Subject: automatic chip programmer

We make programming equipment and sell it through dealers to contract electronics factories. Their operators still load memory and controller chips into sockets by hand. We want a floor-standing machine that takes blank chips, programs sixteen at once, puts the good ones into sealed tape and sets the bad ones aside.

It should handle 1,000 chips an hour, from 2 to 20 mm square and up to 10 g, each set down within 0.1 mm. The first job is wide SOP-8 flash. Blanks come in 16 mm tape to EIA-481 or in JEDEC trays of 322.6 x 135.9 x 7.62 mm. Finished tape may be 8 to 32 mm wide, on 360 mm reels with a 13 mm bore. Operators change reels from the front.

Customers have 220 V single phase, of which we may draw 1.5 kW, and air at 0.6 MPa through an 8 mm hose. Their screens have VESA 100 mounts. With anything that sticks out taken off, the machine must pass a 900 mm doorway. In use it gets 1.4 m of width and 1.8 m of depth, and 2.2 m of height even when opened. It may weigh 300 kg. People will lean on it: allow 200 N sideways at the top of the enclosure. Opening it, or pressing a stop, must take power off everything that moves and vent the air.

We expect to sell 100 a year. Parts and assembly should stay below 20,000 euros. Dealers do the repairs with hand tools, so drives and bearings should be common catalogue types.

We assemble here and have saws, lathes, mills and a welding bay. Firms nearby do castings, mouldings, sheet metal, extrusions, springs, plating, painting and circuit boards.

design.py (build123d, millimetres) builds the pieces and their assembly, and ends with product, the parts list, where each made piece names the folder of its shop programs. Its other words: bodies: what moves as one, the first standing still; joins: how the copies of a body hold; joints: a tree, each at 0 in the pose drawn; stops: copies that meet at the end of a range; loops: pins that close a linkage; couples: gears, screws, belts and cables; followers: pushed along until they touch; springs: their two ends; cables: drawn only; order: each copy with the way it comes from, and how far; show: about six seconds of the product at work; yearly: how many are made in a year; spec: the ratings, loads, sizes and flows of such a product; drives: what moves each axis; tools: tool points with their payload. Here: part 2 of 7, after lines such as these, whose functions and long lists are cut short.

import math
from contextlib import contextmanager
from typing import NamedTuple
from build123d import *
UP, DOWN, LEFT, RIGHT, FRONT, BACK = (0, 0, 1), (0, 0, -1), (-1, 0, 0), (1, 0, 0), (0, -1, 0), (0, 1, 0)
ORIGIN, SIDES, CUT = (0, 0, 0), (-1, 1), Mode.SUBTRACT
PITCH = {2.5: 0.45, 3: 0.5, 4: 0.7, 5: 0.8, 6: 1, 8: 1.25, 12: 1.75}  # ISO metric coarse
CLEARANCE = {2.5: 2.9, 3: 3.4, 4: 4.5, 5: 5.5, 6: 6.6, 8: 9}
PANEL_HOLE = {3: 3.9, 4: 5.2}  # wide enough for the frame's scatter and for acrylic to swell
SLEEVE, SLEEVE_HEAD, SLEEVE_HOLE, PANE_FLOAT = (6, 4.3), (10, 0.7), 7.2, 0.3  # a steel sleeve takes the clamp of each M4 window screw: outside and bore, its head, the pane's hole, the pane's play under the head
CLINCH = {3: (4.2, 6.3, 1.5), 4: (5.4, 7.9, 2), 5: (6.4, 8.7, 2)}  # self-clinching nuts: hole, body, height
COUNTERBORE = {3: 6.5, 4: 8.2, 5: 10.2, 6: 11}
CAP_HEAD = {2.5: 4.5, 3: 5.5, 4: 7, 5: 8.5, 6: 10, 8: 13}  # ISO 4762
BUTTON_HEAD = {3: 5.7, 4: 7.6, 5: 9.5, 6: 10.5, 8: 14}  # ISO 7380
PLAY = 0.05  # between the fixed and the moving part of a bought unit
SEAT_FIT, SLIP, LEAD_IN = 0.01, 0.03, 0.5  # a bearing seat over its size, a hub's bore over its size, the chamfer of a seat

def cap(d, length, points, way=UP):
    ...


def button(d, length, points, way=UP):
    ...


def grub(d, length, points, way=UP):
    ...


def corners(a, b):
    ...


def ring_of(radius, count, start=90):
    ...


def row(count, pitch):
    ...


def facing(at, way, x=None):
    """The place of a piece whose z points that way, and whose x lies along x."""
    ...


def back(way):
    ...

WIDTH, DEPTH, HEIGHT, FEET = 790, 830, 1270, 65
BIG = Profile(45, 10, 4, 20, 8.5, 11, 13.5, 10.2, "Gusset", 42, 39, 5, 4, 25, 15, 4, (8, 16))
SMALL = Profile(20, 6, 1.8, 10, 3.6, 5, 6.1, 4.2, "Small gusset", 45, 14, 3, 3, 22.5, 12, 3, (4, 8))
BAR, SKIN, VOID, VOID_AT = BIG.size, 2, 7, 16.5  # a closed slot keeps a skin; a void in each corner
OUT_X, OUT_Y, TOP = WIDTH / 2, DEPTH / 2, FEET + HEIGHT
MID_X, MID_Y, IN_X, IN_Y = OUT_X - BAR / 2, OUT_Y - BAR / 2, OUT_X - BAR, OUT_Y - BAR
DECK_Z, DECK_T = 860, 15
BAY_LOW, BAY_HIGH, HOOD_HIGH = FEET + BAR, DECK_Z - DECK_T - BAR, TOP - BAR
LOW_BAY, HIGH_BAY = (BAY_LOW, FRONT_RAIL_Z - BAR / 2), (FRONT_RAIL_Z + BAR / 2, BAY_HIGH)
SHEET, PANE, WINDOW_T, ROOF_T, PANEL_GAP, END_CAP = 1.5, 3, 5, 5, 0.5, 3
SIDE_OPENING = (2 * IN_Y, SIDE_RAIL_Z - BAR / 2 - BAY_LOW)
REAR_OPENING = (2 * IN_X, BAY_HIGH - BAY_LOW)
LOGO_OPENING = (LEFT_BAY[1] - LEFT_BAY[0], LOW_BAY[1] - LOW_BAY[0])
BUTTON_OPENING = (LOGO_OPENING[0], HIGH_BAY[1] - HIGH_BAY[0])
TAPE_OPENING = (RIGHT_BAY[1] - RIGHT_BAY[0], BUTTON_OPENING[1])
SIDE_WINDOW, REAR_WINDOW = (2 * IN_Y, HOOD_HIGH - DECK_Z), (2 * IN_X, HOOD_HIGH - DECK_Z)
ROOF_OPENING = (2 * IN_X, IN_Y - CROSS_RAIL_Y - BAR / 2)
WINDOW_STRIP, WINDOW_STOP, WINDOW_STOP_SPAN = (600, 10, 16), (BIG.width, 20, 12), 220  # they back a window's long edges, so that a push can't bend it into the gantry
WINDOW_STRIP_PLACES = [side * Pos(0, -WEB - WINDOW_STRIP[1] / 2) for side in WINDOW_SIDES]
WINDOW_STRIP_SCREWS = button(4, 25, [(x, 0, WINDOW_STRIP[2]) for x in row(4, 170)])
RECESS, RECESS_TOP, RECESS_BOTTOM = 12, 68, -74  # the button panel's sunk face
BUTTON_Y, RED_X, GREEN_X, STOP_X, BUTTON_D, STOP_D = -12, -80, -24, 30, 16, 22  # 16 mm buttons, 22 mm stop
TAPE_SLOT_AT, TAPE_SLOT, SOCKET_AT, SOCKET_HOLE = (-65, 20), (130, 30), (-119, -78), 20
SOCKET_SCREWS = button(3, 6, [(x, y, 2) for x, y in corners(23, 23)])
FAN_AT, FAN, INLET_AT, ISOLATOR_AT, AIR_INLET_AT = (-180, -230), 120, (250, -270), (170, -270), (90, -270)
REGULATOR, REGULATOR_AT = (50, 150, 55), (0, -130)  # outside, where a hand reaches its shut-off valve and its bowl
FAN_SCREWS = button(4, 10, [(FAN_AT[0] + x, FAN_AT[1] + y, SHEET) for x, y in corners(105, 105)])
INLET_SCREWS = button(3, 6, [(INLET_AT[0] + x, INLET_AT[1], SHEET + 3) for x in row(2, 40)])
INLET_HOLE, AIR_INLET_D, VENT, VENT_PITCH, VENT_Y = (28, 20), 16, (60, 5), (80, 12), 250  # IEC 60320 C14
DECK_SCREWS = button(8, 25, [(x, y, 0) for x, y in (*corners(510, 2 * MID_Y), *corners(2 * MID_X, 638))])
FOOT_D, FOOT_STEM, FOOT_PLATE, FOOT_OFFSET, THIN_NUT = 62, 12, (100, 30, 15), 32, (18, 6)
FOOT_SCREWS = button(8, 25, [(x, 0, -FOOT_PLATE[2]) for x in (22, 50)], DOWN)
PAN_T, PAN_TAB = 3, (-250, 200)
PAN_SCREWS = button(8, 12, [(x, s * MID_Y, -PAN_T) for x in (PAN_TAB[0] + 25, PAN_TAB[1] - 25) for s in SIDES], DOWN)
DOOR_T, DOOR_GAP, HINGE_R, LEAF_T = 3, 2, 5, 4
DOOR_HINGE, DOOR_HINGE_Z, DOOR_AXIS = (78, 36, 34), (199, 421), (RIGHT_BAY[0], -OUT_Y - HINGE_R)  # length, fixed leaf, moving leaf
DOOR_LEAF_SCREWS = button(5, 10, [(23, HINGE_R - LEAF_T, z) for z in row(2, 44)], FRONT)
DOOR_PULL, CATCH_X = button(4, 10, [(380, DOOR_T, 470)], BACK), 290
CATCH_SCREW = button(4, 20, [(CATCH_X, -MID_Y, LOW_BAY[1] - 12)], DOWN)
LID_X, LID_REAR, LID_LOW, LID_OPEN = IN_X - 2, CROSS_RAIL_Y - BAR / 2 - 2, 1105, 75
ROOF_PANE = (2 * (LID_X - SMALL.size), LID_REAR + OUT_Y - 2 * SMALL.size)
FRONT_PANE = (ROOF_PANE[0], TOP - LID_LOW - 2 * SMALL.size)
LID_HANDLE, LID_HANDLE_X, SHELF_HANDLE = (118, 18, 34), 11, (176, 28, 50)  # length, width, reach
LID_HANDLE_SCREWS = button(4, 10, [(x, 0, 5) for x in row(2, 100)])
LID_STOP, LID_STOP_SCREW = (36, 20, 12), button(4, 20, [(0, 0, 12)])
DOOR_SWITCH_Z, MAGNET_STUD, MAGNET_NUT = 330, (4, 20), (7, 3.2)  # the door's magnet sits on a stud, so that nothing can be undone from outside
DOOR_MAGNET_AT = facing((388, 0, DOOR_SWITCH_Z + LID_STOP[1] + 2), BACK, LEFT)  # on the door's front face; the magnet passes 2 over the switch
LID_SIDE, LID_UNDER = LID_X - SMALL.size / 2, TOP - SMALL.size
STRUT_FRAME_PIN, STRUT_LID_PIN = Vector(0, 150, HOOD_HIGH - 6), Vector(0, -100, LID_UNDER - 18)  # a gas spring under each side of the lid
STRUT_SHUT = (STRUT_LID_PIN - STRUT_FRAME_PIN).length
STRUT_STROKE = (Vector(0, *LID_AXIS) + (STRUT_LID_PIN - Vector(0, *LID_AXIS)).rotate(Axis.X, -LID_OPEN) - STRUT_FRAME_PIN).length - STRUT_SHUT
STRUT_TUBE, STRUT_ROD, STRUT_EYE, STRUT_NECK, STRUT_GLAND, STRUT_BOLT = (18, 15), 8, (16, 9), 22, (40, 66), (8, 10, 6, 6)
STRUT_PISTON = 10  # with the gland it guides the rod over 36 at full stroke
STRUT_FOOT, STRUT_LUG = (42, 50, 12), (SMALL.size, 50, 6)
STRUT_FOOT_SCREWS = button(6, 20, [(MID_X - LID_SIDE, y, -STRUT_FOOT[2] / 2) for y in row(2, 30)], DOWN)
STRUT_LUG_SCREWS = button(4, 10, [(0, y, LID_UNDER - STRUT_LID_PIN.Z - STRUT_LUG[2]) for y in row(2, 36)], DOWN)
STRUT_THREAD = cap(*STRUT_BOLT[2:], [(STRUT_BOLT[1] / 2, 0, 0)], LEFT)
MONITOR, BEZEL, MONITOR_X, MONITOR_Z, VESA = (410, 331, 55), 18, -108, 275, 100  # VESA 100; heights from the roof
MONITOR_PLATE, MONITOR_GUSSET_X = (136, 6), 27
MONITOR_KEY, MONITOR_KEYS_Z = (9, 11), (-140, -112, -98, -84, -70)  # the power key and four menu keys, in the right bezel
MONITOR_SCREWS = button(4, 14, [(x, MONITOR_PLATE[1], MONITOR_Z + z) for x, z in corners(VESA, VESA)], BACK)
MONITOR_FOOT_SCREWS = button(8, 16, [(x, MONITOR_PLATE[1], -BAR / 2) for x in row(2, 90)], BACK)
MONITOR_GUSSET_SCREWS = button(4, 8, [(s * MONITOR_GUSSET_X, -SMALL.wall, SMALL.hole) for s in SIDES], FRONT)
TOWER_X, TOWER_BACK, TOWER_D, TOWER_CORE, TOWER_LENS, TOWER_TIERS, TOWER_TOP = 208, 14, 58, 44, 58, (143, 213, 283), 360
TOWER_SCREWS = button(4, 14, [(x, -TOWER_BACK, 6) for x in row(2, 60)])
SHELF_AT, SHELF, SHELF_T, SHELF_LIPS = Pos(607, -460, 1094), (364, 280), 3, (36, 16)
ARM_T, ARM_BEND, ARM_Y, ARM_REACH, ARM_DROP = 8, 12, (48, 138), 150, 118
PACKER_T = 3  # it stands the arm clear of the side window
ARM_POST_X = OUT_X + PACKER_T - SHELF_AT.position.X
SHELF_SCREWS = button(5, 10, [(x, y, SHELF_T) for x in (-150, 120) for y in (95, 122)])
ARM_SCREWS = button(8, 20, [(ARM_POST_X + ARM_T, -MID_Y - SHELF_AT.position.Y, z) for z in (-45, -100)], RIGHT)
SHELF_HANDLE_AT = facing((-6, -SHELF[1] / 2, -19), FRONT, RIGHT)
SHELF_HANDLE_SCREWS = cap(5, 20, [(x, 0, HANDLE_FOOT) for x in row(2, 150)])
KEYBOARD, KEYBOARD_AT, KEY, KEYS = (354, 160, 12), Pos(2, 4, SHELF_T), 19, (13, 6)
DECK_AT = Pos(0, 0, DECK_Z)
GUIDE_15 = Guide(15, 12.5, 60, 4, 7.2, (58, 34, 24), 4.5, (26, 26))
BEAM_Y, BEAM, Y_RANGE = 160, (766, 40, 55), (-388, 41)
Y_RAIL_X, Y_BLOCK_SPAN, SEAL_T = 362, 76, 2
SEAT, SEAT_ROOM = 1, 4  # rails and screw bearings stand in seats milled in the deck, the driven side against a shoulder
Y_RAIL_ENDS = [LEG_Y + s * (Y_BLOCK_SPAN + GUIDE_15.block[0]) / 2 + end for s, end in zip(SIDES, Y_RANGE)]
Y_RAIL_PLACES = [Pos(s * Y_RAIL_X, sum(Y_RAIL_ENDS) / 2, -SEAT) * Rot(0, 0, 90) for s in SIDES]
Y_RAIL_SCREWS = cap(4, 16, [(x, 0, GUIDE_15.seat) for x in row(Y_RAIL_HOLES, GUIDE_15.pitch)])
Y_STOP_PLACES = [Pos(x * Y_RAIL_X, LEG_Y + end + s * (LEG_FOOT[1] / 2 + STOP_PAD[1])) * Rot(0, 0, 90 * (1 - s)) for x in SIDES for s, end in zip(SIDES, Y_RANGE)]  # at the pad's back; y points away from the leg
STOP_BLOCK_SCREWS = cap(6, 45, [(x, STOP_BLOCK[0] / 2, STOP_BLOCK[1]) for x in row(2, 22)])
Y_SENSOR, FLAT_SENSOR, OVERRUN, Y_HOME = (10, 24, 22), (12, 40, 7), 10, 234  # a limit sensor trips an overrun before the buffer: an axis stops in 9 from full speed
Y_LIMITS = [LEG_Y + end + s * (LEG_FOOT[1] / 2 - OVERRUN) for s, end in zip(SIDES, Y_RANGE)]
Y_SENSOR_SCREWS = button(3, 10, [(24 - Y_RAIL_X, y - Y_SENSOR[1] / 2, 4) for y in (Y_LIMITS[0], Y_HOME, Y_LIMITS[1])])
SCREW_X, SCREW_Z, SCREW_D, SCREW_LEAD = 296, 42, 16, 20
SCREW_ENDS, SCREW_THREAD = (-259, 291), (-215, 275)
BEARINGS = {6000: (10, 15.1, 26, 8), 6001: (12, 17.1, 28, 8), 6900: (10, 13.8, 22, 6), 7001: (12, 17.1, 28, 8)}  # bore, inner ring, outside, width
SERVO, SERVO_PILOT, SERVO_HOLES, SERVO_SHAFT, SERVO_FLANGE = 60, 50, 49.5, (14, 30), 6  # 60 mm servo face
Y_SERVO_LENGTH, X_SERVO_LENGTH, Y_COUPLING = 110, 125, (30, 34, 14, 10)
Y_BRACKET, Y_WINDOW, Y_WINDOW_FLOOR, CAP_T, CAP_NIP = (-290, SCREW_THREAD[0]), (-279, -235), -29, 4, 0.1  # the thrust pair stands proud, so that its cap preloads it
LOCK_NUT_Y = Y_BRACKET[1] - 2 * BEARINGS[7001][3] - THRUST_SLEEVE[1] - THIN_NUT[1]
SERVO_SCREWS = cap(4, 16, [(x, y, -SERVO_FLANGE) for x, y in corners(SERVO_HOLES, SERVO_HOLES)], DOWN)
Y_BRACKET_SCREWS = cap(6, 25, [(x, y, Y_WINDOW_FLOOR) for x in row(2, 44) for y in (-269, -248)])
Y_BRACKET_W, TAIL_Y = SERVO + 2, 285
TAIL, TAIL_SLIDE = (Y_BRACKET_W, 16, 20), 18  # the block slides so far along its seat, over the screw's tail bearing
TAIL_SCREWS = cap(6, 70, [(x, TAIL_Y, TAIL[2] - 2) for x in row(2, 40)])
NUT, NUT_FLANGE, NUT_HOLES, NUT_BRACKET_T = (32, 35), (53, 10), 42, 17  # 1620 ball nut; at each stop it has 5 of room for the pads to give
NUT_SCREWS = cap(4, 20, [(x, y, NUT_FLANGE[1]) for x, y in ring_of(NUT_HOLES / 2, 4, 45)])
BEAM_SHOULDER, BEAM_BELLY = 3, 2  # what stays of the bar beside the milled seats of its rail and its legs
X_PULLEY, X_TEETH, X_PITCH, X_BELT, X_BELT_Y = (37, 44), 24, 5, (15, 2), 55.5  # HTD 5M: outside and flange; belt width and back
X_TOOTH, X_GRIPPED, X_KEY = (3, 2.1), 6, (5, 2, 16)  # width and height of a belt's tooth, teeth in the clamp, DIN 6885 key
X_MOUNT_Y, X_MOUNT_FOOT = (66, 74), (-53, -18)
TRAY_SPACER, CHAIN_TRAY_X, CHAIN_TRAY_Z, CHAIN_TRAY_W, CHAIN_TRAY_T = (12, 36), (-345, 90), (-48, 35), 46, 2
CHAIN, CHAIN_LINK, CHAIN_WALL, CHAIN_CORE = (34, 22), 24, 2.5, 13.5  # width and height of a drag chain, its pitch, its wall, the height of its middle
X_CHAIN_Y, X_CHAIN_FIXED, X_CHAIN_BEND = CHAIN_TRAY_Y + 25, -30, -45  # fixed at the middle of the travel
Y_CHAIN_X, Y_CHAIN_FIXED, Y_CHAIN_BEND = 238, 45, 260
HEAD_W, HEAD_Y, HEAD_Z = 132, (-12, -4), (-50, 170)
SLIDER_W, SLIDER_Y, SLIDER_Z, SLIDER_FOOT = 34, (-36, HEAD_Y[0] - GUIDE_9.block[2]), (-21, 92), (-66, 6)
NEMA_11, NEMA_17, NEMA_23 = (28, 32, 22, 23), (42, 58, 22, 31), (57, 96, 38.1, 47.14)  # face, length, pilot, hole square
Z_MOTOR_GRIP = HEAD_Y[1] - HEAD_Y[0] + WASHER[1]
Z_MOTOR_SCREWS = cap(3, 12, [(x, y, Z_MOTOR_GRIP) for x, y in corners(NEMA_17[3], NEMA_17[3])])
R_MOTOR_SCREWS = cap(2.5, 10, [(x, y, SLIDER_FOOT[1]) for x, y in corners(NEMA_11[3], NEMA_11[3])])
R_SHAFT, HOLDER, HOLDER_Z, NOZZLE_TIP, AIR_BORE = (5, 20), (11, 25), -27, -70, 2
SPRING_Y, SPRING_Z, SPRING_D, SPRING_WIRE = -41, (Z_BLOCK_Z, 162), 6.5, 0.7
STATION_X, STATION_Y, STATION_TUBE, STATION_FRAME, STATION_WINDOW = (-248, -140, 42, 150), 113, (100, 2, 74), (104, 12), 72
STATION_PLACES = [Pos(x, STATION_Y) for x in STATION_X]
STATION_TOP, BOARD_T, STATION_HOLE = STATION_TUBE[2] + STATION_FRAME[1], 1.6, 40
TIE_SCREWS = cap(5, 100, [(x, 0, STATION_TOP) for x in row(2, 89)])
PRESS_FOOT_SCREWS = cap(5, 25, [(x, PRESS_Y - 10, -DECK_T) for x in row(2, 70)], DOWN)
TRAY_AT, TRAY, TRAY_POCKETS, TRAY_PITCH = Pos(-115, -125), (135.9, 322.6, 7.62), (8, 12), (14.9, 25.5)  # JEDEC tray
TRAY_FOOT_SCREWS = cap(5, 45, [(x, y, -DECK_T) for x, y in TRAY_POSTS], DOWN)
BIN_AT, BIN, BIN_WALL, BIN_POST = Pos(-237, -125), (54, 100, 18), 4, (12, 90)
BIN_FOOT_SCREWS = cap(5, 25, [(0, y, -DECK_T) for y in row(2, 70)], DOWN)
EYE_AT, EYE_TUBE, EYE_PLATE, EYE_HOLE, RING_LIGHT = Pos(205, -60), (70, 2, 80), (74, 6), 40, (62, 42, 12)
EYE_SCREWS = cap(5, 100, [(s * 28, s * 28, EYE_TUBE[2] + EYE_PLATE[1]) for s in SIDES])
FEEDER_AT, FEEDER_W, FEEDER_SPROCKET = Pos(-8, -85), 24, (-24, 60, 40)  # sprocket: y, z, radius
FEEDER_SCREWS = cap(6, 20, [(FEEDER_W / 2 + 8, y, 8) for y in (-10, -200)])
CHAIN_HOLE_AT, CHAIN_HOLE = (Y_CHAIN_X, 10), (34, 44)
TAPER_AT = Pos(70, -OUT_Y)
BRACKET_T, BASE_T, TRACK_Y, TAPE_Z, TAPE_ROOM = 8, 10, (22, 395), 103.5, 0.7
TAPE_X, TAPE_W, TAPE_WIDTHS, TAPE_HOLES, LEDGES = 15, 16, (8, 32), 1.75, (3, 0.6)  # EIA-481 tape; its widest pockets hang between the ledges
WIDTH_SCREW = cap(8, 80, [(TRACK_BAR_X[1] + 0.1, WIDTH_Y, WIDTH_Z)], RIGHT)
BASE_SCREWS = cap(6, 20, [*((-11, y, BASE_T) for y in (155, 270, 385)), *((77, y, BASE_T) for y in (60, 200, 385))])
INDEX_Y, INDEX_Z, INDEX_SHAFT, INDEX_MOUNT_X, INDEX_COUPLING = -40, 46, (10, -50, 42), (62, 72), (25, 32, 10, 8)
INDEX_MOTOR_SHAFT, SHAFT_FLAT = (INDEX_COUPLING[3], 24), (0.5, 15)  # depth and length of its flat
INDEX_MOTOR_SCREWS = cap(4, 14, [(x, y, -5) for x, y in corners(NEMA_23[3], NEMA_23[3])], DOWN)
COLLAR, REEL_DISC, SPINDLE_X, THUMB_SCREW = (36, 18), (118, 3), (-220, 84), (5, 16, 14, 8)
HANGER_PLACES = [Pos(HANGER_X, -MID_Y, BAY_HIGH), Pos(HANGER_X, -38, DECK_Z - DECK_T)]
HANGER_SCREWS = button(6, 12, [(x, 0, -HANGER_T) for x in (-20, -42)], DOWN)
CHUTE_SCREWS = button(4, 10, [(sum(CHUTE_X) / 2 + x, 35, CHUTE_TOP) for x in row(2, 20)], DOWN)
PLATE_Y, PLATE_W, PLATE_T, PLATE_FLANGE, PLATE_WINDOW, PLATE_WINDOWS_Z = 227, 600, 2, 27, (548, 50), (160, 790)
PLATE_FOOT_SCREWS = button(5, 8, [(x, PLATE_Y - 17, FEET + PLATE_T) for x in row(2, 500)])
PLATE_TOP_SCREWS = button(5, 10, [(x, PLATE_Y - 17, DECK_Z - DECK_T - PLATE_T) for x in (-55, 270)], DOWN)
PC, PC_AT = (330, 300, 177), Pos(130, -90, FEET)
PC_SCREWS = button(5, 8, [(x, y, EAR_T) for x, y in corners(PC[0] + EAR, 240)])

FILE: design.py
# ---------------------------------------------------------------- holes that one group of pieces needs in another
X_SERVO_SCREWS = SERVO_SCREWS._replace(length=14)
KNOB_GRUB = grub(4, 5, [(0, WIDTH_SCREW.d / 2 + 5, 5)], BACK)
HOOD_FOOT_SCREWS = button(*BIG.screw, [*((x, y, BIG.wall) for x, y in corners(2 * MID_X, 2 * (IN_Y - BIG.hole))),
                                       *((s * (IN_X - BIG.hole), y, BIG.wall) for s, y in ((-1, -MID_Y), (-1, MID_Y), (1, MID_Y)))])
SERVO_WAY, ROOF_WAY, TAPE_WAY, PRESS_WAY_Y, WAY_D = (248, -345), (MONITOR_X, 352), (TAPER_AT.position.X + TAPE_X + TAPE_WIDTHS[1] / 2, 6), 244, (24, 16)
TAPE_HOLE = (TAPE_WIDTHS[1] + 8, 34)
SWITCH_WAY, LIGHT_WAY, FEEDER_WAY, SEALER_WAY, SENSOR_WAYS = (338, -350), (205, -112), (-42, -352), (20, -345), [(-315, Y_LIMITS[0]), (-315, 252)]
SMALL_WAYS = [SWITCH_WAY, LIGHT_WAY, FEEDER_WAY, SEALER_WAY, *SENSOR_WAYS, *((x, PRESS_WAY_Y) for x in STATION_X)]
BUSHED_WAYS, BUSH_WALL, BUSH_BARB = {"Large cable bush": (WAY_D[0], [SERVO_WAY, ROOF_WAY]), "Cable bush": (WAY_D[1], SMALL_WAYS)}, 1.5, 0.5
ROOF_NOTCH, COVER_SLOT, COVER_SLOT_AT = (28, 20), (46, 10), (-22, 79)
JUNCTION = (36, 44, 24)
HEAD_BOX_AT, TAPER_BOX_AT = facing((0, HEAD_Y[1], 92), BACK, UP), Pos(134, 8, BASE_T) * Rot(0, 0, 90)
LUG_T, LUG_REACH, STAR_WASHER, EARTH_STUD, EARTH_NUT = 1, 18, (10, 0.6, 5.3), (5, 10), (8, 4.7)
PLATE_EARTH, REAR_EARTH, DOOR_EARTH = facing((60, PLATE_Y - PLATE_T, 198), BACK, UP), facing((-35, -270, SHEET), DOWN, BACK), facing((40, 0, 300), BACK, DOWN)  # on the far face; the lug lies along x
EARTH_SCREW = button(5, 10, [(-250, 300, -DECK_T - LUG_T - STAR_WASHER[1])], DOWN)
CHAIN_END_SCREWS = button(4, 8, [(0, y, CHAIN_WALL) for y in row(2, 16)])
X_CHAIN_AT = Pos(X_CHAIN_FIXED + CHAIN_LINK / 2, X_CHAIN_Y, CHAIN_TRAY_Z[1])
X_CHAIN_END_AT = Pos(0, X_CHAIN_Y, HEAD_Z[1]) * Rot(180, 0, 0)
Y_CHAIN_AT = Pos(Y_CHAIN_X, Y_CHAIN_FIXED) * Rot(0, 0, 90)
Y_CHAIN_END_AT = Pos(Y_CHAIN_X, BEAM[1] / 2, -BEAM[2] - BEAM_BELLY) * Rot(180, 0, 90)
X_CHAIN_SCREWS, X_CHAIN_END_SCREWS = CHAIN_END_SCREWS.at(X_CHAIN_AT), CHAIN_END_SCREWS.at(X_CHAIN_END_AT)
Y_CHAIN_SCREWS, Y_CHAIN_END_SCREWS = (CHAIN_END_SCREWS._replace(length=10).at(place) for place in (Y_CHAIN_AT, Y_CHAIN_END_AT))


# ================================================================ features
def block(x, y, z, mode=Mode.ADD):
    """A box between three pairs of faces."""
    with Locations((min(x), min(y), min(z))):
        Box(abs(x[1] - x[0]), abs(y[1] - y[0]), abs(z[1] - z[0]), align=Align.MIN, mode=mode)


def about(size, middle=0):
    return (middle - size / 2, middle + size / 2)


def rods(d, length, points, way=UP, mode=Mode.ADD):
    """Cylinders that start at the points and run that way."""
    with Locations(*(Plane(p, z_dir=way) for p in points)):
        Cylinder(d / 2, length, align=(Align.CENTER, Align.CENTER, Align.MIN), mode=mode)


def disc(d, z, mode=Mode.ADD):
    """A cylinder on the z axis, between two heights."""
    rods(d, abs(z[1] - z[0]), [(0, 0, min(z))], UP, mode)


def turned(*profile):
    """A revolve about z of (diameter, z) corners."""
    with BuildSketch(Plane.XZ) as section:
        Polygon(*((d / 2, z) for d, z in profile), align=None)
    revolve(section.sketch, Axis.Z)


def prism(plane, points, depth, radius=0, mode=Mode.ADD):
    """An outline with rounded corners, extruded from its plane."""
    with BuildSketch(plane) as outline:
        Polygon(*points, align=None)
        if radius:
            fillet(outline.vertices(), radius)
    extrude(outline.sketch, depth, dir=plane.z_dir, mode=mode)


def pads(plane, size, radius, depth, places=((0, 0),), mode=Mode.ADD):
    """Rounded rectangles or slots, extruded from their plane."""
    with BuildSketch(plane) as outline:
        with Locations(*places):
            if 2 * radius >= min(size):
                SlotOverall(max(size), min(size), rotation=90 * (size[1] > size[0]))
            else:
                RectangleRounded(*size, radius)
    extrude(outline.sketch, depth, dir=plane.z_dir, mode=mode)


def folded(plane, line, thickness, width, bend=None):
    """Sheet that follows a line of corners and lies on its left; bend: its inner radius, if not one thickness."""
    bend = bend or thickness
    ways = [(Vector(b) - Vector(a)).normalized() for a, b in zip(line, line[1:])]
    lefts = [Vector(-w.Y, w.X) for w in ways]
    mitres = [lefts[0], *((a + b) / (1 + a.dot(b)) for a, b in zip(lefts, lefts[1:])), lefts[-1]]
    other = [Vector(p) + m * thickness for p, m in zip(line, mitres)]
    with BuildSketch(plane) as section:
        Polygon(*line, *((p.X, p.Y) for p in other[::-1]), align=None)
        for k in range(1, len(line) - 1):
            inner, outer = (other[k], line[k]) if ways[k - 1].cross(ways[k]).Z > 0 else (line[k], other[k])
            for corner, radius in ((inner, bend), (outer, bend + thickness)):
                fillet(section.vertices().sort_by_distance(corner)[0], radius)
    extrude(section.sketch, width, dir=plane.z_dir)


def clear(*sets, sunk=0):
    """Clearance holes for these screws, with counterbores if their heads are sunk."""
    for s in sets:
        rods(CLEARANCE[s.d], s.length, s.points, back(s.way), CUT)
        if sunk:
            rods(COUNTERBORE[s.d], sunk, s.points, s.way, CUT)


def tap(*sets, through=False):
    """Tapped holes for these screws: threaded two pitches past the tip, and drilled three more."""
    for s in sets:
        pitch = PITCH[s.d]
        rods(s.d, s.length + (12 if through else 2 * pitch), s.points, back(s.way), CUT)
        if not through:
            rods(round(s.d - pitch + 0.001, 1), s.length + 5 * pitch, s.points, back(s.way), CUT)


def clinched(*sets):
    """The holes in thin sheet for these screws' self-clinching nuts."""
    for s in sets:
        rods(CLINCH[s.d][0], s.length, s.points, back(s.way), CUT)


def stud_hole(at, size=EARTH_STUD):
    rods(*size, [at.position], tuple(Plane(at).z_dir), CUT)


def cored(*sets):
    """The tapped holes of a bought unit."""
    for s in sets:
        rods(s.d, s.length + 1, s.points, back(s.way), CUT)


def sunk(screws, depth):
    """The part of these screws that lies more than depth below their heads."""
    return screws._replace(length=screws.length - depth, points=[tuple(Vector(p) - Vector(screws.way) * depth) for p in screws.points])


def seat(d, depth, point, way):
    """A bore for a bearing or a pilot, with its lead-in."""
    rods(d, depth, [point], way, CUT)
    with Locations(Plane(point, z_dir=way)):
        Cone(d / 2 + LEAD_IN, d / 2, LEAD_IN, align=(Align.CENTER, Align.CENTER, Align.MIN), mode=CUT)


def hexagon(flats, z, mode=Mode.ADD):
    with BuildSketch(Plane.XY.offset(z[0])) as outline:
        RegularPolygon(flats / 2, 6, major_radius=False)
    extrude(outline.sketch, z[1] - z[0], mode=mode)


def xz(y):
    """The plane at y whose sketch runs along x and z; it extrudes toward the front."""
    return Plane.XZ.offset(-y)


# ================================================================ standard parts
def make_cap_screw(d, length):
    head = CAP_HEAD[d]
    with BuildPart() as screw:
        turned((0, -length), (0.8 * d, -length), (d, 0.1 * d - length), (d, 0), (head, 0), (head, 0.9 * d), (head - 0.2 * d, d), (0, d))
        hexagon({2.5: 2, 3: 2.5, 4: 3, 5: 4, 6: 5, 8: 6}[d], (0.45 * d, d), CUT)
    return screw.part


def make_button_screw(d, length):
    head, high = BUTTON_HEAD[d], 0.55 * d
    with BuildPart() as screw:
        turned((0, -length), (0.8 * d, -length), (d, 0.1 * d - length), (d, 0), (head, 0), (head, 0.15 * high), (0.8 * head, 0.65 * high), (0.5 * head, high), (0, high))
        hexagon({3: 2, 4: 2.5, 5: 3, 6: 4, 8: 5}[d], (0.3 * high, high), CUT)
    return screw.part


def make_set_screw(d, length):
    with BuildPart() as screw:
        turned((0, -length), (0.7 * d, -length), (d, 0.15 * d - length), (d, 0), (0, 0))
        hexagon(d / 2, (-d / 2, 0), CUT)
    return screw.part


def make_thumb_screw():
    d, length, head, high = THUMB_SCREW
    with BuildPart() as screw:
        disc(d, (-length, 0))
        disc(head, (0, high))
        rods(2, high, [(x, y, 0) for x, y in ring_of(head / 2 + 0.3, 10)], UP, CUT)
    return screw.part


def make_shoulder_bolt(size):
    shoulder, length, d, thread = size
    with BuildPart() as bolt:
        turned((0, -thread), (d, -thread), (d, 0), (shoulder - PLAY, 0), (shoulder - PLAY, length), (1.6 * shoulder, length), (1.6 * shoulder, length + 0.7 * shoulder), (0, length + 0.7 * shoulder))
        hexagon(shoulder / 2, (length + 0.3 * shoulder, length + 0.7 * shoulder), CUT)
    return bolt.part


def make_dowel(d, length):
    with BuildPart() as pin:
        disc(d, (0, length))
        chamfer(pin.edges().filter_by(GeomType.CIRCLE), 0.1 * d)
    return pin.part


def make_hammer_nut(d, profile):
    """It drops through the slot's mouth and turns a quarter under the lips."""
    with BuildPart() as nut:
        disc(profile.room - 0.6, (0.1 - profile.room_depth, -profile.lip))
        block(about(profile.room), about(profile.mouth - 0.3), (-profile.depth, 0), Mode.INTERSECT)
        disc(profile.mouth - 0.4, (-profile.lip, -0.4))
        disc(d, (-profile.depth, 0), CUT)
    return nut.part


def make_nut(d, flats, high):
    with BuildPart() as nut:
        hexagon(flats, (0, high))
        disc(d, (0, high), CUT)
    return nut.part


def make_clinch_nut(d):
    shank, body, high = CLINCH[d]
    with BuildPart() as nut:
        turned((d, -0.9), (shank, -0.9), (shank, 0), (body, 0), (body, high), (d, high))
    return nut.part


def make_clinch_stud(size):
    d, length = size
    with BuildPart() as stud:
        turned((0, 0), (d, 0), (d, length - 0.6), (d - 1.2, length), (0, length))
    return stud.part


def make_spring_post(foot):
    """It seats on its shoulder, and the spring's hook lies in its neck."""
    neck = foot.points[0][1] - SPRING_Y + SPRING_D / 2 + 0.25
    shoulder = neck - SPRING_D - 0.5
    with BuildPart() as post:
        turned((0, -foot.length), (foot.d, -foot.length), (foot.d, 0), (6, 0), (6, shoulder), (foot.d, shoulder), (foot.d, neck), (5.5, neck), (5.5, neck + 2), (0, neck + 2))
        hexagon(2, (neck + 0.5, neck + 2), CUT)
    return post.part


def make_inner_ring(number):
    bore, between, outside, width = BEARINGS[number]
    with BuildPart() as ring:
        disc(between, (0, width))
        disc(bore, (0, width), CUT)
        chamfer([e for e in ring.edges().filter_by(GeomType.CIRCLE) if e.radius < between / 2 - 0.1], 0.3)
    return ring.part


def make_outer_ring(number):
    bore, between, outside, width = BEARINGS[number]
    with BuildPart() as ring:
        disc(outside, (0, width))
        chamfer(ring.edges().filter_by(GeomType.CIRCLE), 0.3)
        disc(between + 2 * PLAY, (0, width), CUT)
        for z in (0, width - 0.4):  # the seals lie below the ring's faces
            disc(outside - 4, (z, z + 0.4), CUT)
    return ring.part


def make_bush(size, bore):
    """A plain tube: a spacer, a buffer, or the room that a coil spring takes"""
    with BuildPart() as bush:
        disc(size[0], (0, size[1]))
        disc(bore, (0, size[1]), CUT)
    return bush.part


def make_washer(size):
    """Teeth and waves are left off"""
    return make_bush(size, size[2])


# ================================================================ frame
def extrusion(profile, length, closed=()):
    """A T-slot bar along z. closed: the faces whose slot keeps a skin, in degrees from +y."""
    half = profile.size / 2
    with BuildSketch() as section:
        RectangleRounded(profile.size, profile.size, profile.size / 15)
        for turn in (0, 90, 180, 270):
            side = [(profile.mouth / 2, half - SKIN if turn in closed else half), (profile.mouth / 2, half - profile.lip), (profile.room / 2, half - profile.lip),
                    (profile.room / 2, half - profile.room_depth), (profile.floor / 2, half - profile.depth)]
            Polygon(*side, *((-x, y) for x, y in side[::-1]), align=None, rotation=turn, mode=CUT)
        Circle(profile.core / 2, mode=CUT)
        if profile is BIG:
            with Locations(*corners(2 * VOID_AT, 2 * VOID_AT)):
                Rectangle(VOID, VOID, mode=CUT)
    with BuildPart() as bar:
        extrude(section.sketch, length)
    return bar.part


def make_cabinet_post():
    return extrusion(BIG, DECK_Z - DECK_T - FEET, (0, 90))


def make_width_rail():
    return extrusion(BIG, 2 * IN_X, (0,))


def make_depth_rail():
    return extrusion(BIG, 2 * IN_Y, (0,))


def make_short_rail():
    return extrusion(BIG, LOGO_OPENING[0], (0,))


def make_door_rail():
    return extrusion(BIG, TAPE_OPENING[0], (0,))


def make_mullion():
    return extrusion(BIG, BAY_HIGH - BAY_LOW)


def make_hood_post():
    return extrusion(BIG, HOOD_HIGH - DECK_Z, (0, 90))


def make_shelf_post():
    return extrusion(BIG, HOOD_HIGH - DECK_Z)


def make_roof_rail():
    return extrusion(BIG, DEPTH - 2 * END_CAP, (0,))


def make_cross_rail():
    return extrusion(BIG, 2 * IN_X)


def make_lid_bar():
    return extrusion(SMALL, 2 * LID_X)


def make_lid_side():
    return extrusion(SMALL, ROOF_PANE[1])


def make_lid_upright():
    return extrusion(SMALL, FRONT_PANE[1])


def gusset_taps(profile):
    return [cap(profile.panel_screw, profile.web - 1, [(profile.panel_hole, s * profile.width / 2, profile.panel_hole)], (0, s, 0)) for s in SIDES]


def make_gusset(profile):
    """A die-cast corner bracket; the panels are screwed to its webs."""
    leg, wall, d = profile.leg, profile.wall, profile.screw[0]
    with BuildPart() as gusset:
        prism(xz(profile.width / 2), [(0, 0), (leg, 0), (leg, wall), (wall, leg), (0, leg)], profile.width)
        block((wall, leg), about(profile.width - 2 * profile.web), (wall, leg), CUT)
        rods(CLEARANCE[d], wall, [(profile.hole, 0, 0)], UP, CUT)
        rods(CLEARANCE[d], wall, [(0, 0, profile.hole)], RIGHT, CUT)
        cored(*gusset_taps(profile))
    return gusset.part


def make_end_cap():
    """Its peg has crush ribs, which are drawn as a plain fit"""
    with BuildPart() as end:
        pads(Plane.XY, (BAR, BAR), 3, END_CAP)
        disc(BIG.core + 0.08, (-10, 0))
    return end.part


def make_deck():
    with BuildPart() as deck:
        pads(Plane.XY, (WIDTH, DEPTH), 3, -DECK_T)
        pads(Plane.XY, CHAIN_HOLE, 8, -DECK_T, [CHAIN_HOLE_AT], CUT)
        rods(STATION_HOLE, DECK_T, [(x, STATION_Y, 0) for x in STATION_X], DOWN, CUT)
        rods(WAY_D[0], DECK_T, [EYE_AT.position], DOWN, CUT)
        pads(Plane.XY, TAPE_HOLE, 8, -DECK_T, [TAPE_WAY], CUT)
        for d, ways in BUSHED_WAYS.values():
            rods(d + 2 * BUSH_WALL, DECK_T, [(x, y, 0) for x, y in ways], DOWN, CUT)
        for x, wide, ends, datum in ((-Y_RAIL_X, GUIDE_15.width, Y_RAIL_ENDS, 0), (Y_RAIL_X, GUIDE_15.width, Y_RAIL_ENDS, 1),
                                     (SCREW_X, Y_BRACKET_W, Y_BRACKET, 1), (SCREW_X, Y_BRACKET_W, (TAIL_Y - TAIL[1] / 2, TAIL_Y + TAIL[1] / 2 + TAIL_SLIDE), 1)):
            pads(Plane.XY, (wide + SEAT_ROOM, ends[1] - ends[0] + 2 * SEAT_ROOM), 3.5, -SEAT, [(x - datum * SEAT_ROOM / 2, sum(ends) / 2)], CUT)
        tap(WINDOW_STRIP_SCREWS.at(*WINDOW_STRIP_PLACES), HANGER_SCREWS.at(DECK_AT.inverse() * HANGER_PLACES[1]), CHUTE_SCREWS.at(DECK_AT.inverse()), through=True)
        clear(DECK_SCREWS, PRESS_FOOT_SCREWS.at(*STATION_PLACES), TRAY_FOOT_SCREWS.at(TRAY_AT), BIN_FOOT_SCREWS.at(BIN_AT))
        tap(HOOD_FOOT_SCREWS, Y_RAIL_SCREWS.at(*Y_RAIL_PLACES), STOP_BLOCK_SCREWS.at(*Y_STOP_PLACES), Y_SENSOR_SCREWS, TIE_SCREWS.at(*STATION_PLACES), EYE_SCREWS.at(EYE_AT), FEEDER_SCREWS.at(FEEDER_AT),
            BASE_SCREWS.at(TAPER_AT), Y_BRACKET_SCREWS.at(Pos(SCREW_X, 0, SCREW_Z)), TAIL_SCREWS.at(Pos(SCREW_X, 0, SCREW_Z)), PLATE_TOP_SCREWS.at(DECK_AT.inverse()), Y_CHAIN_SCREWS, EARTH_SCREW, through=True)
    return deck.part


def make_floor_pan():
    x, y, (a, b), edge = IN_X - 1, IN_Y - 1, PAN_TAB, OUT_Y - 8
    with BuildPart() as pan:
        prism(Plane.XY, [(-x, -y), (a, -y), (a, -edge), (b, -edge), (b, -y), (x, -y), (x, y), (b, y), (b, edge), (a, edge), (a, y), (-x, y)], -PAN_T, 4)
        pads(Plane.XY, VENT, VENT[1], -PAN_T, [(-200 + i, -100 + j) for i in row(2, VENT_PITCH[0]) for j in row(12, VENT_PITCH[1])], CUT)
        clear(PAN_SCREWS)
        clinched(PLATE_FOOT_SCREWS.at(Pos(0, 0, -FEET)), PC_SCREWS.at(Pos(0, 0, -FEET) * PC_AT))
    return pan.part


def make_foot_plate():
    with BuildPart() as plate:
        pads(Plane.XY, FOOT_PLATE[:2], 4, -FOOT_PLATE[2], [(FOOT_PLATE[0] / 2 - FOOT_OFFSET, 0)])
        clear(FOOT_SCREWS)
        disc(FOOT_STEM, (-FOOT_PLATE[2], 0), CUT)
    return plate.part


def make_foot():
    with BuildPart() as foot:
        turned((0, 4), (FOOT_D, 4), (FOOT_D, 13), (FOOT_D - 16, 21), (22, 25), (FOOT_STEM, 25), (FOOT_STEM, FEET - 1), (0, FEET - 1))
        hexagon(17, (25, 33))
    return foot.part


def make_foot_pad():
    with BuildPart() as pad:
        disc(FOOT_D, (0, 4))
    return pad.part


def panel_screws(opening, thickness, profile=BIG):
    return button(profile.panel_screw, 2 * math.ceil((thickness + profile.web) / 2), [(x, y, thickness) for x, y in corners(*(v - 2 * profile.panel_hole for v in opening))])


def panel_holes(opening, thickness, profile=BIG, hole=None):
    rods(hole or PANEL_HOLE[profile.panel_screw], thickness, panel_screws(opening, thickness, profile).points, DOWN, CUT)


def panel(opening, thickness, profile=BIG, hole=None):
    """The blank of a panel that fills an opening, with a hole at each corner."""
    pads(Plane.XY, [v - 2 * PANEL_GAP for v in opening], 2, thickness)
    panel_holes(opening, thickness, profile, hole)


def make_side_panel():
    with BuildPart() as sheet:
        panel(SIDE_OPENING, SHEET)
    return sheet.part


def make_lower_panel():
    with BuildPart() as sheet:
        panel(LOGO_OPENING, SHEET)
    return sheet.part


def make_tape_panel():
    with BuildPart() as sheet:
        panel(TAPE_OPENING, SHEET)
        pads(Plane.XY, TAPE_SLOT, 2, SHEET, [TAPE_SLOT_AT], CUT)
        rods(SOCKET_HOLE, SHEET, [(*SOCKET_AT, 0)], UP, CUT)
        clinched(SOCKET_SCREWS.at(Pos(*SOCKET_AT, SHEET)))
    return sheet.part


def make_rear_panel():
    with BuildPart() as sheet:
        panel(REAR_OPENING, SHEET)
        pads(Plane.XY, VENT, VENT[1], SHEET, [(x, VENT_Y + y) for x in row(6, VENT_PITCH[0]) for y in row(5, VENT_PITCH[1])], CUT)
        pads(Plane.XY, (FAN - 30, VENT[1]), VENT[1], SHEET, [(FAN_AT[0], FAN_AT[1] + y) for y in row(10, 9)], CUT)
        pads(Plane.XY, INLET_HOLE, 2, SHEET, [INLET_AT], CUT)
        rods(STOP_D + 0.5, SHEET, [(*ISOLATOR_AT, 0)], UP, CUT)
        rods(AIR_INLET_D + 0.5, SHEET, [(*AIR_INLET_AT, 0)], UP, CUT)
        clear(FAN_SCREWS)
        clinched(INLET_SCREWS, unit_screws(REGULATOR).at(Pos(*REGULATOR_AT, SHEET)))
        stud_hole(REAR_EARTH)
    return sheet.part


def make_button_panel():
    wide, high = (v / 2 - PANEL_GAP for v in BUTTON_OPENING)
    line = [(-high, 0), (RECESS_BOTTOM, 0), (RECESS_BOTTOM + RECESS, -RECESS), (RECESS_TOP - RECESS, -RECESS), (RECESS_TOP, 0), (high, 0)]
    with BuildPart() as sheet:
        folded(Plane.YZ.offset(-wide), line, SHEET, 2 * wide)
        panel_holes(BUTTON_OPENING, SHEET)
        rods(BUTTON_D + 0.5, SHEET, [(x, BUTTON_Y, -RECESS) for x in (RED_X, GREEN_X)], UP, CUT)
        rods(STOP_D + 0.5, SHEET, [(STOP_X, BUTTON_Y, -RECESS)], UP, CUT)
    return sheet.part


def make_door():
    """From the foot of the hinge line on the cabinet's face."""
    with BuildPart() as door:
        pads(xz(DOOR_T), (TAPE_OPENING[0] - 2 * DOOR_GAP, LOGO_OPENING[1] - 2 * DOOR_GAP), 2, DOOR_T, [(TAPE_OPENING[0] / 2, sum(LOW_BAY) / 2)])
        clinched(DOOR_LEAF_SCREWS.at(*(Pos(0, -HINGE_R, z) for z in DOOR_HINGE_Z)))
        stud_hole(DOOR_EARTH)
        stud_hole(DOOR_MAGNET_AT, MAGNET_STUD)
        clear(DOOR_PULL)
    return door.part


def make_side_window():
    with BuildPart() as pane:
        panel(SIDE_WINDOW, WINDOW_T, hole=SLEEVE_HOLE)
    return pane.part


def make_pane_sleeve(thickness):
    """From the gusset that it stands on; its head lies over the pane."""
    length = thickness + PANE_FLOAT
    with BuildPart() as sleeve:
        disc(SLEEVE[0], (0, length))
        disc(SLEEVE_HEAD[0], (length, length + SLEEVE_HEAD[1]))
        disc(SLEEVE[1], (0, length + SLEEVE_HEAD[1]), CUT)
    return sleeve.part


def make_rear_window():
    with BuildPart() as pane:
        panel(REAR_WINDOW, WINDOW_T, hole=SLEEVE_HOLE)
    return pane.part


def make_window_strip():
    length, wide, high = WINDOW_STRIP
    with BuildPart() as strip:
        block(about(length), about(wide), (0, high))
        clear(WINDOW_STRIP_SCREWS)
    return strip.part


def make_rear_roof():
    with BuildPart() as pane:
        panel(ROOF_OPENING, PANE, hole=SLEEVE_HOLE)
        block(about(MONITOR_PLATE[0] + 2, MONITOR_X), (-ROOF_OPENING[1] / 2, MONITOR_PLATE[1] + 1 - ROOF_OPENING[1] / 2), (0, PANE), CUT)
        pads(Plane.XY, (ROOF_NOTCH[0], 2 * ROOF_NOTCH[1]), 5, PANE, [(x, -ROOF_OPENING[1] / 2) for x in (MONITOR_X, TOWER_X)], CUT)
    return pane.part


def make_roof_pane():
    with BuildPart() as pane:
        panel(ROOF_PANE, ROOF_T, SMALL)
    return pane.part


def make_front_pane():
    with BuildPart() as pane:
        panel(FRONT_PANE, PANE, SMALL)
    return pane.part


def make_fixed_leaf(size, screws):
    """The half of a butt hinge that carries the pin."""
    length, leaf, other = size
    face = HINGE_R - LEAF_T
    with BuildPart() as half:
        block((-leaf, -HINGE_R - 0.5), (face, HINGE_R), about(length))
        block((-HINGE_R - 0.5, 0), (face, HINGE_R), about(length / 3))
        disc(2 * HINGE_R, about(length / 3))
        disc(HINGE_R, about(length))
        clear(screws)
    return half.part

def make_moving_leaf(size, screws):
    length, other, leaf = size
    with BuildPart() as half:
        block((0, leaf), (HINGE_R - LEAF_T, HINGE_R), about(length))
        disc(2 * HINGE_R, about(length))
        block((-HINGE_R, HINGE_R + 0.5), about(4 * HINGE_R), about(length / 3 + 2 * PLAY), CUT)
        disc(HINGE_R + PLAY, about(length), CUT)
        clear(screws)
    return half.part


def make_lid_handle():
    length, width, reach = LID_HANDLE
    with BuildPart() as handle:
        with BuildSketch(xz(width / 2)) as bow:
            with Locations((0, reach / 2 - 6)):
                RectangleRounded(length - 30, reach + 12, 16)
                RectangleRounded(length - 50, reach - 8, 8, mode=CUT)
            Rectangle(length, reach, align=(Align.CENTER, Align.MAX), mode=CUT)
        extrude(bow.sketch, width)
        for s in SIDES:
            pads(Plane.XY, (25, width), 4, 5, [(s * (length - 25) / 2, 0)])
        clear(LID_HANDLE_SCREWS)
    return handle.part


def make_shelf_handle():
    length, width, reach = SHELF_HANDLE
    with BuildPart() as handle:
        prism(xz(width / 2), [(-length / 2, 0), (length / 2, 0), (length / 2 - 8, reach), (8 - length / 2, reach)], width, 4)
        prism(xz(width / 2), [(24 - length / 2, -9), (length / 2 - 24, -9), (length / 2 - 28, reach - 14), (28 - length / 2, reach - 14)], width, 5, CUT)
        clear(SHELF_HANDLE_SCREWS, sunk=reach)
    return handle.part


def make_stop_block(size):
    """A window's stop, the lid's left stop, the case of the lid switch that is its right stop, that of the door switch, and those of their magnets."""
    with BuildPart() as stop:
        pads(Plane.XY, size[:2], 2, size[2])
        clear(LID_STOP_SCREW)
    return stop.part


def make_strut_foot():
    """From the gas spring's lower eye; it lies under the roof rail."""
    wide, length, thickness = STRUT_FOOT
    with BuildPart() as foot:
        pads(Plane.XY.offset(-thickness / 2), (wide, length), 3, thickness, [((STRUT_BOLT[1] + wide) / 2, 0)])
        clear(STRUT_FOOT_SCREWS)
        tap(STRUT_THREAD)
    return foot.part


def make_strut_lug():
    """From the gas spring's upper eye; it hangs under the lid's side."""
    (wide, length, thickness), top = STRUT_LUG, LID_UNDER - STRUT_LID_PIN.Z
    with BuildPart() as lug:
        block(about(wide), about(length), (top - thickness, top))
        block((STRUT_BOLT[1] / 2, wide / 2), about(STRUT_EYE[0]), (-STRUT_EYE[0] / 2, top))
        clear(STRUT_LUG_SCREWS)
        tap(STRUT_THREAD, through=True)
    return lug.part


def strut_eye(z):
    d, wide = STRUT_EYE
    rods(d, wide, [(-wide / 2, 0, z)], RIGHT)
    rods(STRUT_BOLT[0], wide, [(-wide / 2, 0, z)], RIGHT, CUT)


def make_gas_spring():
    """Its tube, along z from the rod's eye, with the lid shut."""
    (outside, bore), top = STRUT_TUBE, STRUT_SHUT - STRUT_NECK
    with BuildPart() as tube:
        turned((STRUT_ROD + 2 * PLAY, STRUT_GLAND[0]), (outside, STRUT_GLAND[0]), (outside, top), (STRUT_ROD, top), (STRUT_ROD, STRUT_SHUT - STRUT_EYE[0] / 3), (0, STRUT_SHUT - STRUT_EYE[0] / 3),
               (0, top - 5), (bore, top - 5), (bore, STRUT_GLAND[1]), (STRUT_ROD + 2 * PLAY, STRUT_GLAND[1]))
        strut_eye(STRUT_SHUT)
    return tube.part


def make_gas_spring_rod():
    """Its piston meets the gland when the lid is fully open."""
    piston = STRUT_GLAND[1] + STRUT_STROKE
    with BuildPart() as rod:
        disc(STRUT_ROD, (STRUT_EYE[0] / 3, piston))
        disc(STRUT_TUBE[1] - 2 * PLAY, (piston, piston + STRUT_PISTON))
        strut_eye(0)
    return rod.part


def make_door_catch():
    with BuildPart() as catch:
        block(about(44, CATCH_X), (DOOR_T - OUT_Y, 10 - MID_Y), (LOW_BAY[1] - 12, LOW_BAY[1]))
        clear(CATCH_SCREW)
    return catch.part


def make_door_knob():
    with BuildPart() as knob:
        turned((0, 0), (12, 0), (10, 9), (22, 14), (22, 19), (16, 22), (0, 22))
        disc(DOOR_PULL.d, (0, DOOR_PULL.length - DOOR_T + 1), CUT)
    return knob.part


def make_push_button():
    with BuildPart() as switch:
        turned((0, -28), (BUTTON_D - 2, -28), (BUTTON_D - 2, -12), (BUTTON_D, -12), (BUTTON_D, 0), (23, 0), (22, 6), (0, 6))
    return switch.part


def make_button_lens():
    with BuildPart() as lens:
        disc(19, (6, 12))
        fillet(lens.edges().sort_by(Axis.Z)[-1], 3)
    return lens.part


def make_panel_switch():
    """The 22 mm body of the stop button and of the isolator, with two contacts."""
    with BuildPart() as switch:
        turned((0, -14), (STOP_D, -14), (STOP_D, 0), (30, 0), (28, 9), (18, 9), (18, 18), (0, 18))
        block(about(15), about(15), (-45, -14))
    return switch.part


def make_mushroom():
    with BuildPart() as head:
        turned((0, 18), (36, 18), (43, 21), (43, 27), (36, 31), (18, 33), (0, 33))
    return head.part


def make_isolator_knob():
    with BuildPart() as knob:
        disc(30, (18, 22))
        pads(Plane.XY.offset(22), (34, 8), 4, 12)
    return knob.part


def make_taper_socket():
    """A square-flanged round connector, with the taper's plug in it."""
    with BuildPart() as socket:
        pads(Plane.XY, (31, 31), 3, 2)
        turned((0, -14), (SOCKET_HOLE - 1, -14), (SOCKET_HOLE - 1, 2), (21, 2), (21, 16), (16, 18), (16, 29), (11, 36), (0, 36))
        clear(SOCKET_SCREWS)
    return socket.part


def make_dust_cap():
    """It hangs on a wire tether from the socket's flange."""
    tether = [(-15.5, -2, 1), (-40, -10, 8), (-66, -32, 12), (-78, -44, 12)]
    with BuildPart() as dust_cap:
        for a, b in zip(tether, tether[1:]):
            rods(1.6, (Vector(b) - Vector(a)).length + 0.8, [a], tuple(Vector(b) - Vector(a)))
        rods(23, 14, [(-85, -47, 5)])
        block((-17, -15.5), (-5, 1), (0, 2))
        block((-15.5, 0), (-9, 9), (-2, 4), CUT)
    return dust_cap.part


def make_mains_inlet():
    with BuildPart() as inlet:
        pads(Plane.XY, (50, 24), 8, 3)
        pads(Plane.XY, [v - 1 for v in INLET_HOLE], 2, -22)
        pads(Plane.XY.offset(3), (23, 15), 2, -16, mode=CUT)
        clear(INLET_SCREWS.at(Pos(*INLET_AT, SHEET).inverse()))
    return inlet.part


def make_air_inlet():
    with BuildPart() as fitting:
        disc(AIR_INLET_D, (-20, 14))
        hexagon(19, (0, 6))
        disc(8, (-20, 14), CUT)
    return fitting.part


def make_fan():
    with BuildPart() as fan:
        pads(Plane.XY, (FAN, FAN), 6, -25)
        disc(FAN - 6, (-25, 0), CUT)
        disc(44, (-23, -2))
        with PolarLocations(FAN / 3, 7):
            Box(FAN / 3 - 2, 2, 16, align=(Align.CENTER, Align.CENTER, Align.MAX))
        cored(sunk(FAN_SCREWS, SHEET).at(Pos(*FAN_AT).inverse()))
    return fan.part


# ================================================================ monitor, signal tower, keyboard shelf
def make_monitor_plate():
    width, thickness = MONITOR_PLATE
    low, high = 5 - BAR, MONITOR_Z + VESA / 2 + 18
    with BuildPart() as plate:
        pads(xz(thickness), (width, high - low), 5, thickness, [(0, (low + high) / 2)])
        clear(MONITOR_SCREWS, MONITOR_FOOT_SCREWS)
        tap(MONITOR_GUSSET_SCREWS, through=True)
    return plate.part


def make_monitor():
    width, high, depth = MONITOR
    with BuildPart() as monitor:
        pads(xz(20 - depth), (width, high), 8, 20, [(0, MONITOR_Z)])
        with BuildSketch(xz(20 - depth)) as rim:
            with Locations((0, MONITOR_Z)):
                RectangleRounded(width - 30, high - 30, 20)
        with BuildSketch(xz(0)) as boss:
            with Locations((0, MONITOR_Z)):
                RectangleRounded(width - 150, high - 130, 20)
        loft([rim.sketch, boss.sketch])
        block(about(width - 2 * BEZEL), (-depth, 4 - depth), about(high - 2 * BEZEL, MONITOR_Z), CUT)
        pads(xz(-depth), MONITOR_KEY, 2, 1, [((width - BEZEL) / 2, MONITOR_Z + z) for z in MONITOR_KEYS_Z])
        cored(sunk(MONITOR_SCREWS, MONITOR_PLATE[1]))
    return monitor.part


def make_screen():
    width, high, depth = MONITOR
    with BuildPart() as screen:
        block(about(width - 2 * BEZEL), (2 - depth, 4 - depth), about(high - 2 * BEZEL, MONITOR_Z))
    return screen.part


def make_tower():
    with BuildPart() as tower:
        disc(TOWER_D, (0, TOWER_TOP))
        fillet(tower.edges().sort_by(Axis.Z)[-1], 8)
        for z in TOWER_TIERS:
            disc(TOWER_D, (z, z + TOWER_LENS), CUT)
        disc(TOWER_CORE, (0, TOWER_TOP - 10))
        pads(Plane.XY, (74, 26), 8, 6, [(0, -TOWER_BACK)])
        for turn in row(3, 12):  # the buzzer's six grilles, of three slots each
            with Locations((0, 0, 112)), PolarLocations(TOWER_D / 2, 6, turn):
                Box(6, 4, 30, mode=CUT)
        clear(TOWER_SCREWS)
    return tower.part


def make_tower_lens():
    with BuildPart() as lens:
        disc(TOWER_D, (0, TOWER_LENS))
        disc(TOWER_CORE, (0, TOWER_LENS), CUT)
    return lens.part


def make_shelf():
    half, (down, up) = SHELF[1] / 2, SHELF_LIPS
    with BuildPart() as shelf:
        folded(Plane.YZ.offset(-SHELF[0] / 2), [(SHELF_T - half, -down), (SHELF_T - half, 0), (half, 0), (half, up)], SHELF_T, SHELF[0])
        clear(SHELF_SCREWS)
        clinched(SHELF_HANDLE_SCREWS.at(SHELF_HANDLE_AT))
    return shelf.part


def make_shelf_arm():
    with BuildPart() as arm:
        folded(xz(ARM_Y[1]), [(ARM_REACH, 0), (ARM_POST_X, 0), (ARM_POST_X, -ARM_DROP)], ARM_T, ARM_Y[1] - ARM_Y[0], ARM_BEND)
        clear(ARM_SCREWS)
        tap(SHELF_SCREWS, through=True)
    return arm.part


def make_shelf_packer():
    with BuildPart() as packer:
        pads(Plane.YZ.offset(ARM_POST_X), (BAR - 6, 85), 3, -PACKER_T, [(ARM_SCREWS.points[0][1], sum(z for x, y, z in ARM_SCREWS.points) / 2)])
        clear(ARM_SCREWS)
    return packer.part


def make_keyboard():
    width, depth, high = KEYBOARD
    with BuildPart() as keyboard:
        pads(Plane.XY, (width, depth), 10, high)
        with Locations((12 + (KEYS[0] * KEY - width) / 2, -6, high)):
            with GridLocations(KEY, KEY + 3, *KEYS):
                Box(KEY - 4, KEY - 3, 6)
        pads(Plane.XY.offset(high), (72, 96), 4, -0.6, [(width / 2 - 46, -22)], CUT)  # the touch pad
    return keyboard.part


# ================================================================ guides and drives
def rail_outline(guide, grown=0):
    """The section of a rail, with a ball groove in each flank."""
    w, h = guide.width / 2 + grown, guide.height
    side = [(w, 0), (w, 0.5 * h), (w - h / 10, 0.6 * h), (w - h / 10, 0.7 * h), (w, 0.8 * h), (w, h + grown)]
    return [*side, *((-y, z) for y, z in side[::-1])]


def make_rail(guide, length, screws):
    with BuildPart() as rail:
        prism(Plane.YZ.offset(-length / 2), rail_outline(guide), length)
        clear(screws)
        rods(CAP_HEAD[screws.d] + 0.5, guide.height, screws.points, UP, CUT)
    return rail.part


def block_taps(guide):
    return cap(guide.screw, 6 if guide is GUIDE_15 else 3, [(x, y, guide.block[2]) for x, y in corners(*guide.holes)])


def make_block(guide, sealed=0):
    """sealed: what each of its two end seals takes of its length."""
    length, width, high = guide.block
    with BuildPart() as carriage:
        block(about(length - 2 * sealed), about(width), (guide.gap, high - 0.5))
        block(about(0.68 * length), about(width), (guide.gap, high))
        prism(Plane.YZ.offset(-length / 2), rail_outline(guide, PLAY), length, mode=CUT)
        cored(block_taps(guide))
    return carriage.part


def make_block_seal():
    length, width, high = GUIDE_15.block
    with BuildPart() as seal:
        block((length / 2 - SEAL_T, length / 2), about(width), (GUIDE_15.gap, high - 0.5))
        prism(Plane.YZ, rail_outline(GUIDE_15, PLAY), length, mode=CUT)
    return seal.part


def make_post_sensor():
    width, length, high = Y_SENSOR
    with BuildPart() as sensor:
        block(about(width), (-6, length - 6), (0, 4))
        block(about(width), (6, length - 6), (0, high))
        disc(CLEARANCE[3], (0, 4), CUT)
    return sensor.part


def make_flat_sensor():
    width, length, high = FLAT_SENSOR
    with BuildPart() as sensor:
        pads(Plane.XY, (width, length), 1, high, [(0, length / 2 - 6)])
        disc(CLEARANCE[3], (0, high), CUT)
    return sensor.part


def make_servo(length):
    """A 60 mm servo, from its flange; its corners are relieved for the screws."""
    with BuildPart() as servo:
        pads(Plane.XY, (SERVO, SERVO), 3, -length)
        for x, y in corners(SERVO, SERVO):
            block(about(21, x), about(21, y), (-length, -SERVO_FLANGE), CUT)
        disc(SERVO_PILOT - PLAY, (0, 3))
        disc(SERVO_SHAFT[0] + 2 * PLAY, (-20, 3), CUT)
        for z in (12 - length, 40 - length):  # encoder and power plugs
            block(about(16), (-SERVO / 2 - 10, -SERVO / 2) if length == Y_SERVO_LENGTH else (SERVO / 2, SERVO / 2 + 10), about(16, z))
        clear(SERVO_SCREWS)
    return servo.part


def make_motor_shaft(d, length, bore=0):
    with BuildPart() as shaft:
        disc(d, (PLAY - 20, length))
        chamfer(shaft.edges().sort_by(Axis.Z)[-1], d / 20)
        if bore:
            disc(bore, (-20, length), CUT)
    return shaft.part


def make_keyed_shaft():
    (d, length), (wide, proud, long) = SERVO_SHAFT, X_KEY
    with BuildPart() as shaft:
        add(make_motor_shaft(d, length))
        block((0, d / 2 + proud), about(wide), about(long, X_MOUNT_Y[1] - X_BELT_Y))
    return shaft.part


def stepper(size, shaft):
    """A NEMA stepper's case, from its face."""
    face, length, pilot, holes = size
    prism(Plane.XY, [(x * a, y * b) for x, y, turn in ((1, 1, 1), (-1, 1, -1), (-1, -1, 1), (1, -1, -1)) for a, b in [(face / 2, 0.45 * face), (0.45 * face, face / 2)][::turn]], -length)
    disc(pilot - PLAY, (0, 2))
    disc(shaft + 2 * PLAY, (-20, 2), CUT)


def make_z_motor():
    with BuildPart() as motor:
        stepper(NEMA_17, R_SHAFT[0])
        block(about(16), (NEMA_17[0] / 2, NEMA_17[0] / 2 + 6), about(10, 10 - NEMA_17[1]))
        cored(sunk(Z_MOTOR_SCREWS, Z_MOTOR_GRIP))
    return motor.part


def make_r_motor():
    """A hollow-shaft stepper with a sealed rotary union on its back."""
    with BuildPart() as motor:
        stepper(NEMA_11, R_SHAFT[0])
        disc(10, (-NEMA_11[1] - 14, -NEMA_11[1]))
        disc(AIR_BORE, (-NEMA_11[1] - 14, 0), CUT)
        cored(sunk(R_MOTOR_SCREWS, SLIDER_FOOT[1]))
    return motor.part


def make_index_motor():
    with BuildPart() as motor:
        stepper(NEMA_23, INDEX_COUPLING[3])
        for x, y in corners(NEMA_23[0], NEMA_23[0]):
            block(about(20, x), about(20, y), (-NEMA_23[1], -5), CUT)
        clear(INDEX_MOTOR_SCREWS)
    return motor.part


def make_index_motor_shaft():
    d, length = INDEX_MOTOR_SHAFT
    with BuildPart() as shaft:
        add(make_motor_shaft(d, length))
        block(about(d), (-d, SHAFT_FLAT[0] - d / 2), (length - SHAFT_FLAT[1], length), CUT)
    return shaft.part


def make_coupling(size, set_screw=None):
    outside, length, first, second = size
    with BuildPart() as coupling:
        disc(outside, (0, length))
        for z in (length / 3, 2 * length / 3):  # the flexing cuts
            disc(outside, about(1.2, z), CUT)
        disc(outside - 6, (0, length))
        disc(first, (0, length / 2 + 1), CUT)
        disc(second, (length / 2 + 1, length), CUT)
        if set_screw:
            rods(set_screw.d, outside, [(0, 0, set_screw.points[0][2])], set_screw.way, CUT)
    return coupling.part


def make_ball_screw():
    """Along z from the deck's middle: coupling seat, lock nut thread, bearing seat, track, tail seat."""
    (start, end), (first, last), journal = SCREW_ENDS, SCREW_THREAD, BEARINGS[7001][0]
    tail, thread = BEARINGS[6000][0], LOCK_NUT_Y
    with BuildPart() as screw:
        turned((0, start), (tail - 1, start), (tail, start + 0.5), (tail, thread), (journal, thread), (journal, first), (SCREW_D, first), (SCREW_D, last), (14, last), (14, TAIL_Y - 4),
               (tail, TAIL_Y - 4), (tail, end - 0.5), (tail - 1, end), (0, end))
    return screw.part


def make_ball_nut():
    with BuildPart() as nut:
        disc(NUT[0] - PLAY, (-NUT[1], 0))
        disc(NUT_FLANGE[0], (0, NUT_FLANGE[1]))
        block(about(NUT_FLANGE[0]), about(40), (-NUT[1], NUT_FLANGE[1]), Mode.INTERSECT)
        disc(SCREW_D + 2 * PLAY, (-NUT[1], NUT_FLANGE[1]), CUT)
        clear(NUT_SCREWS)
    return nut.part
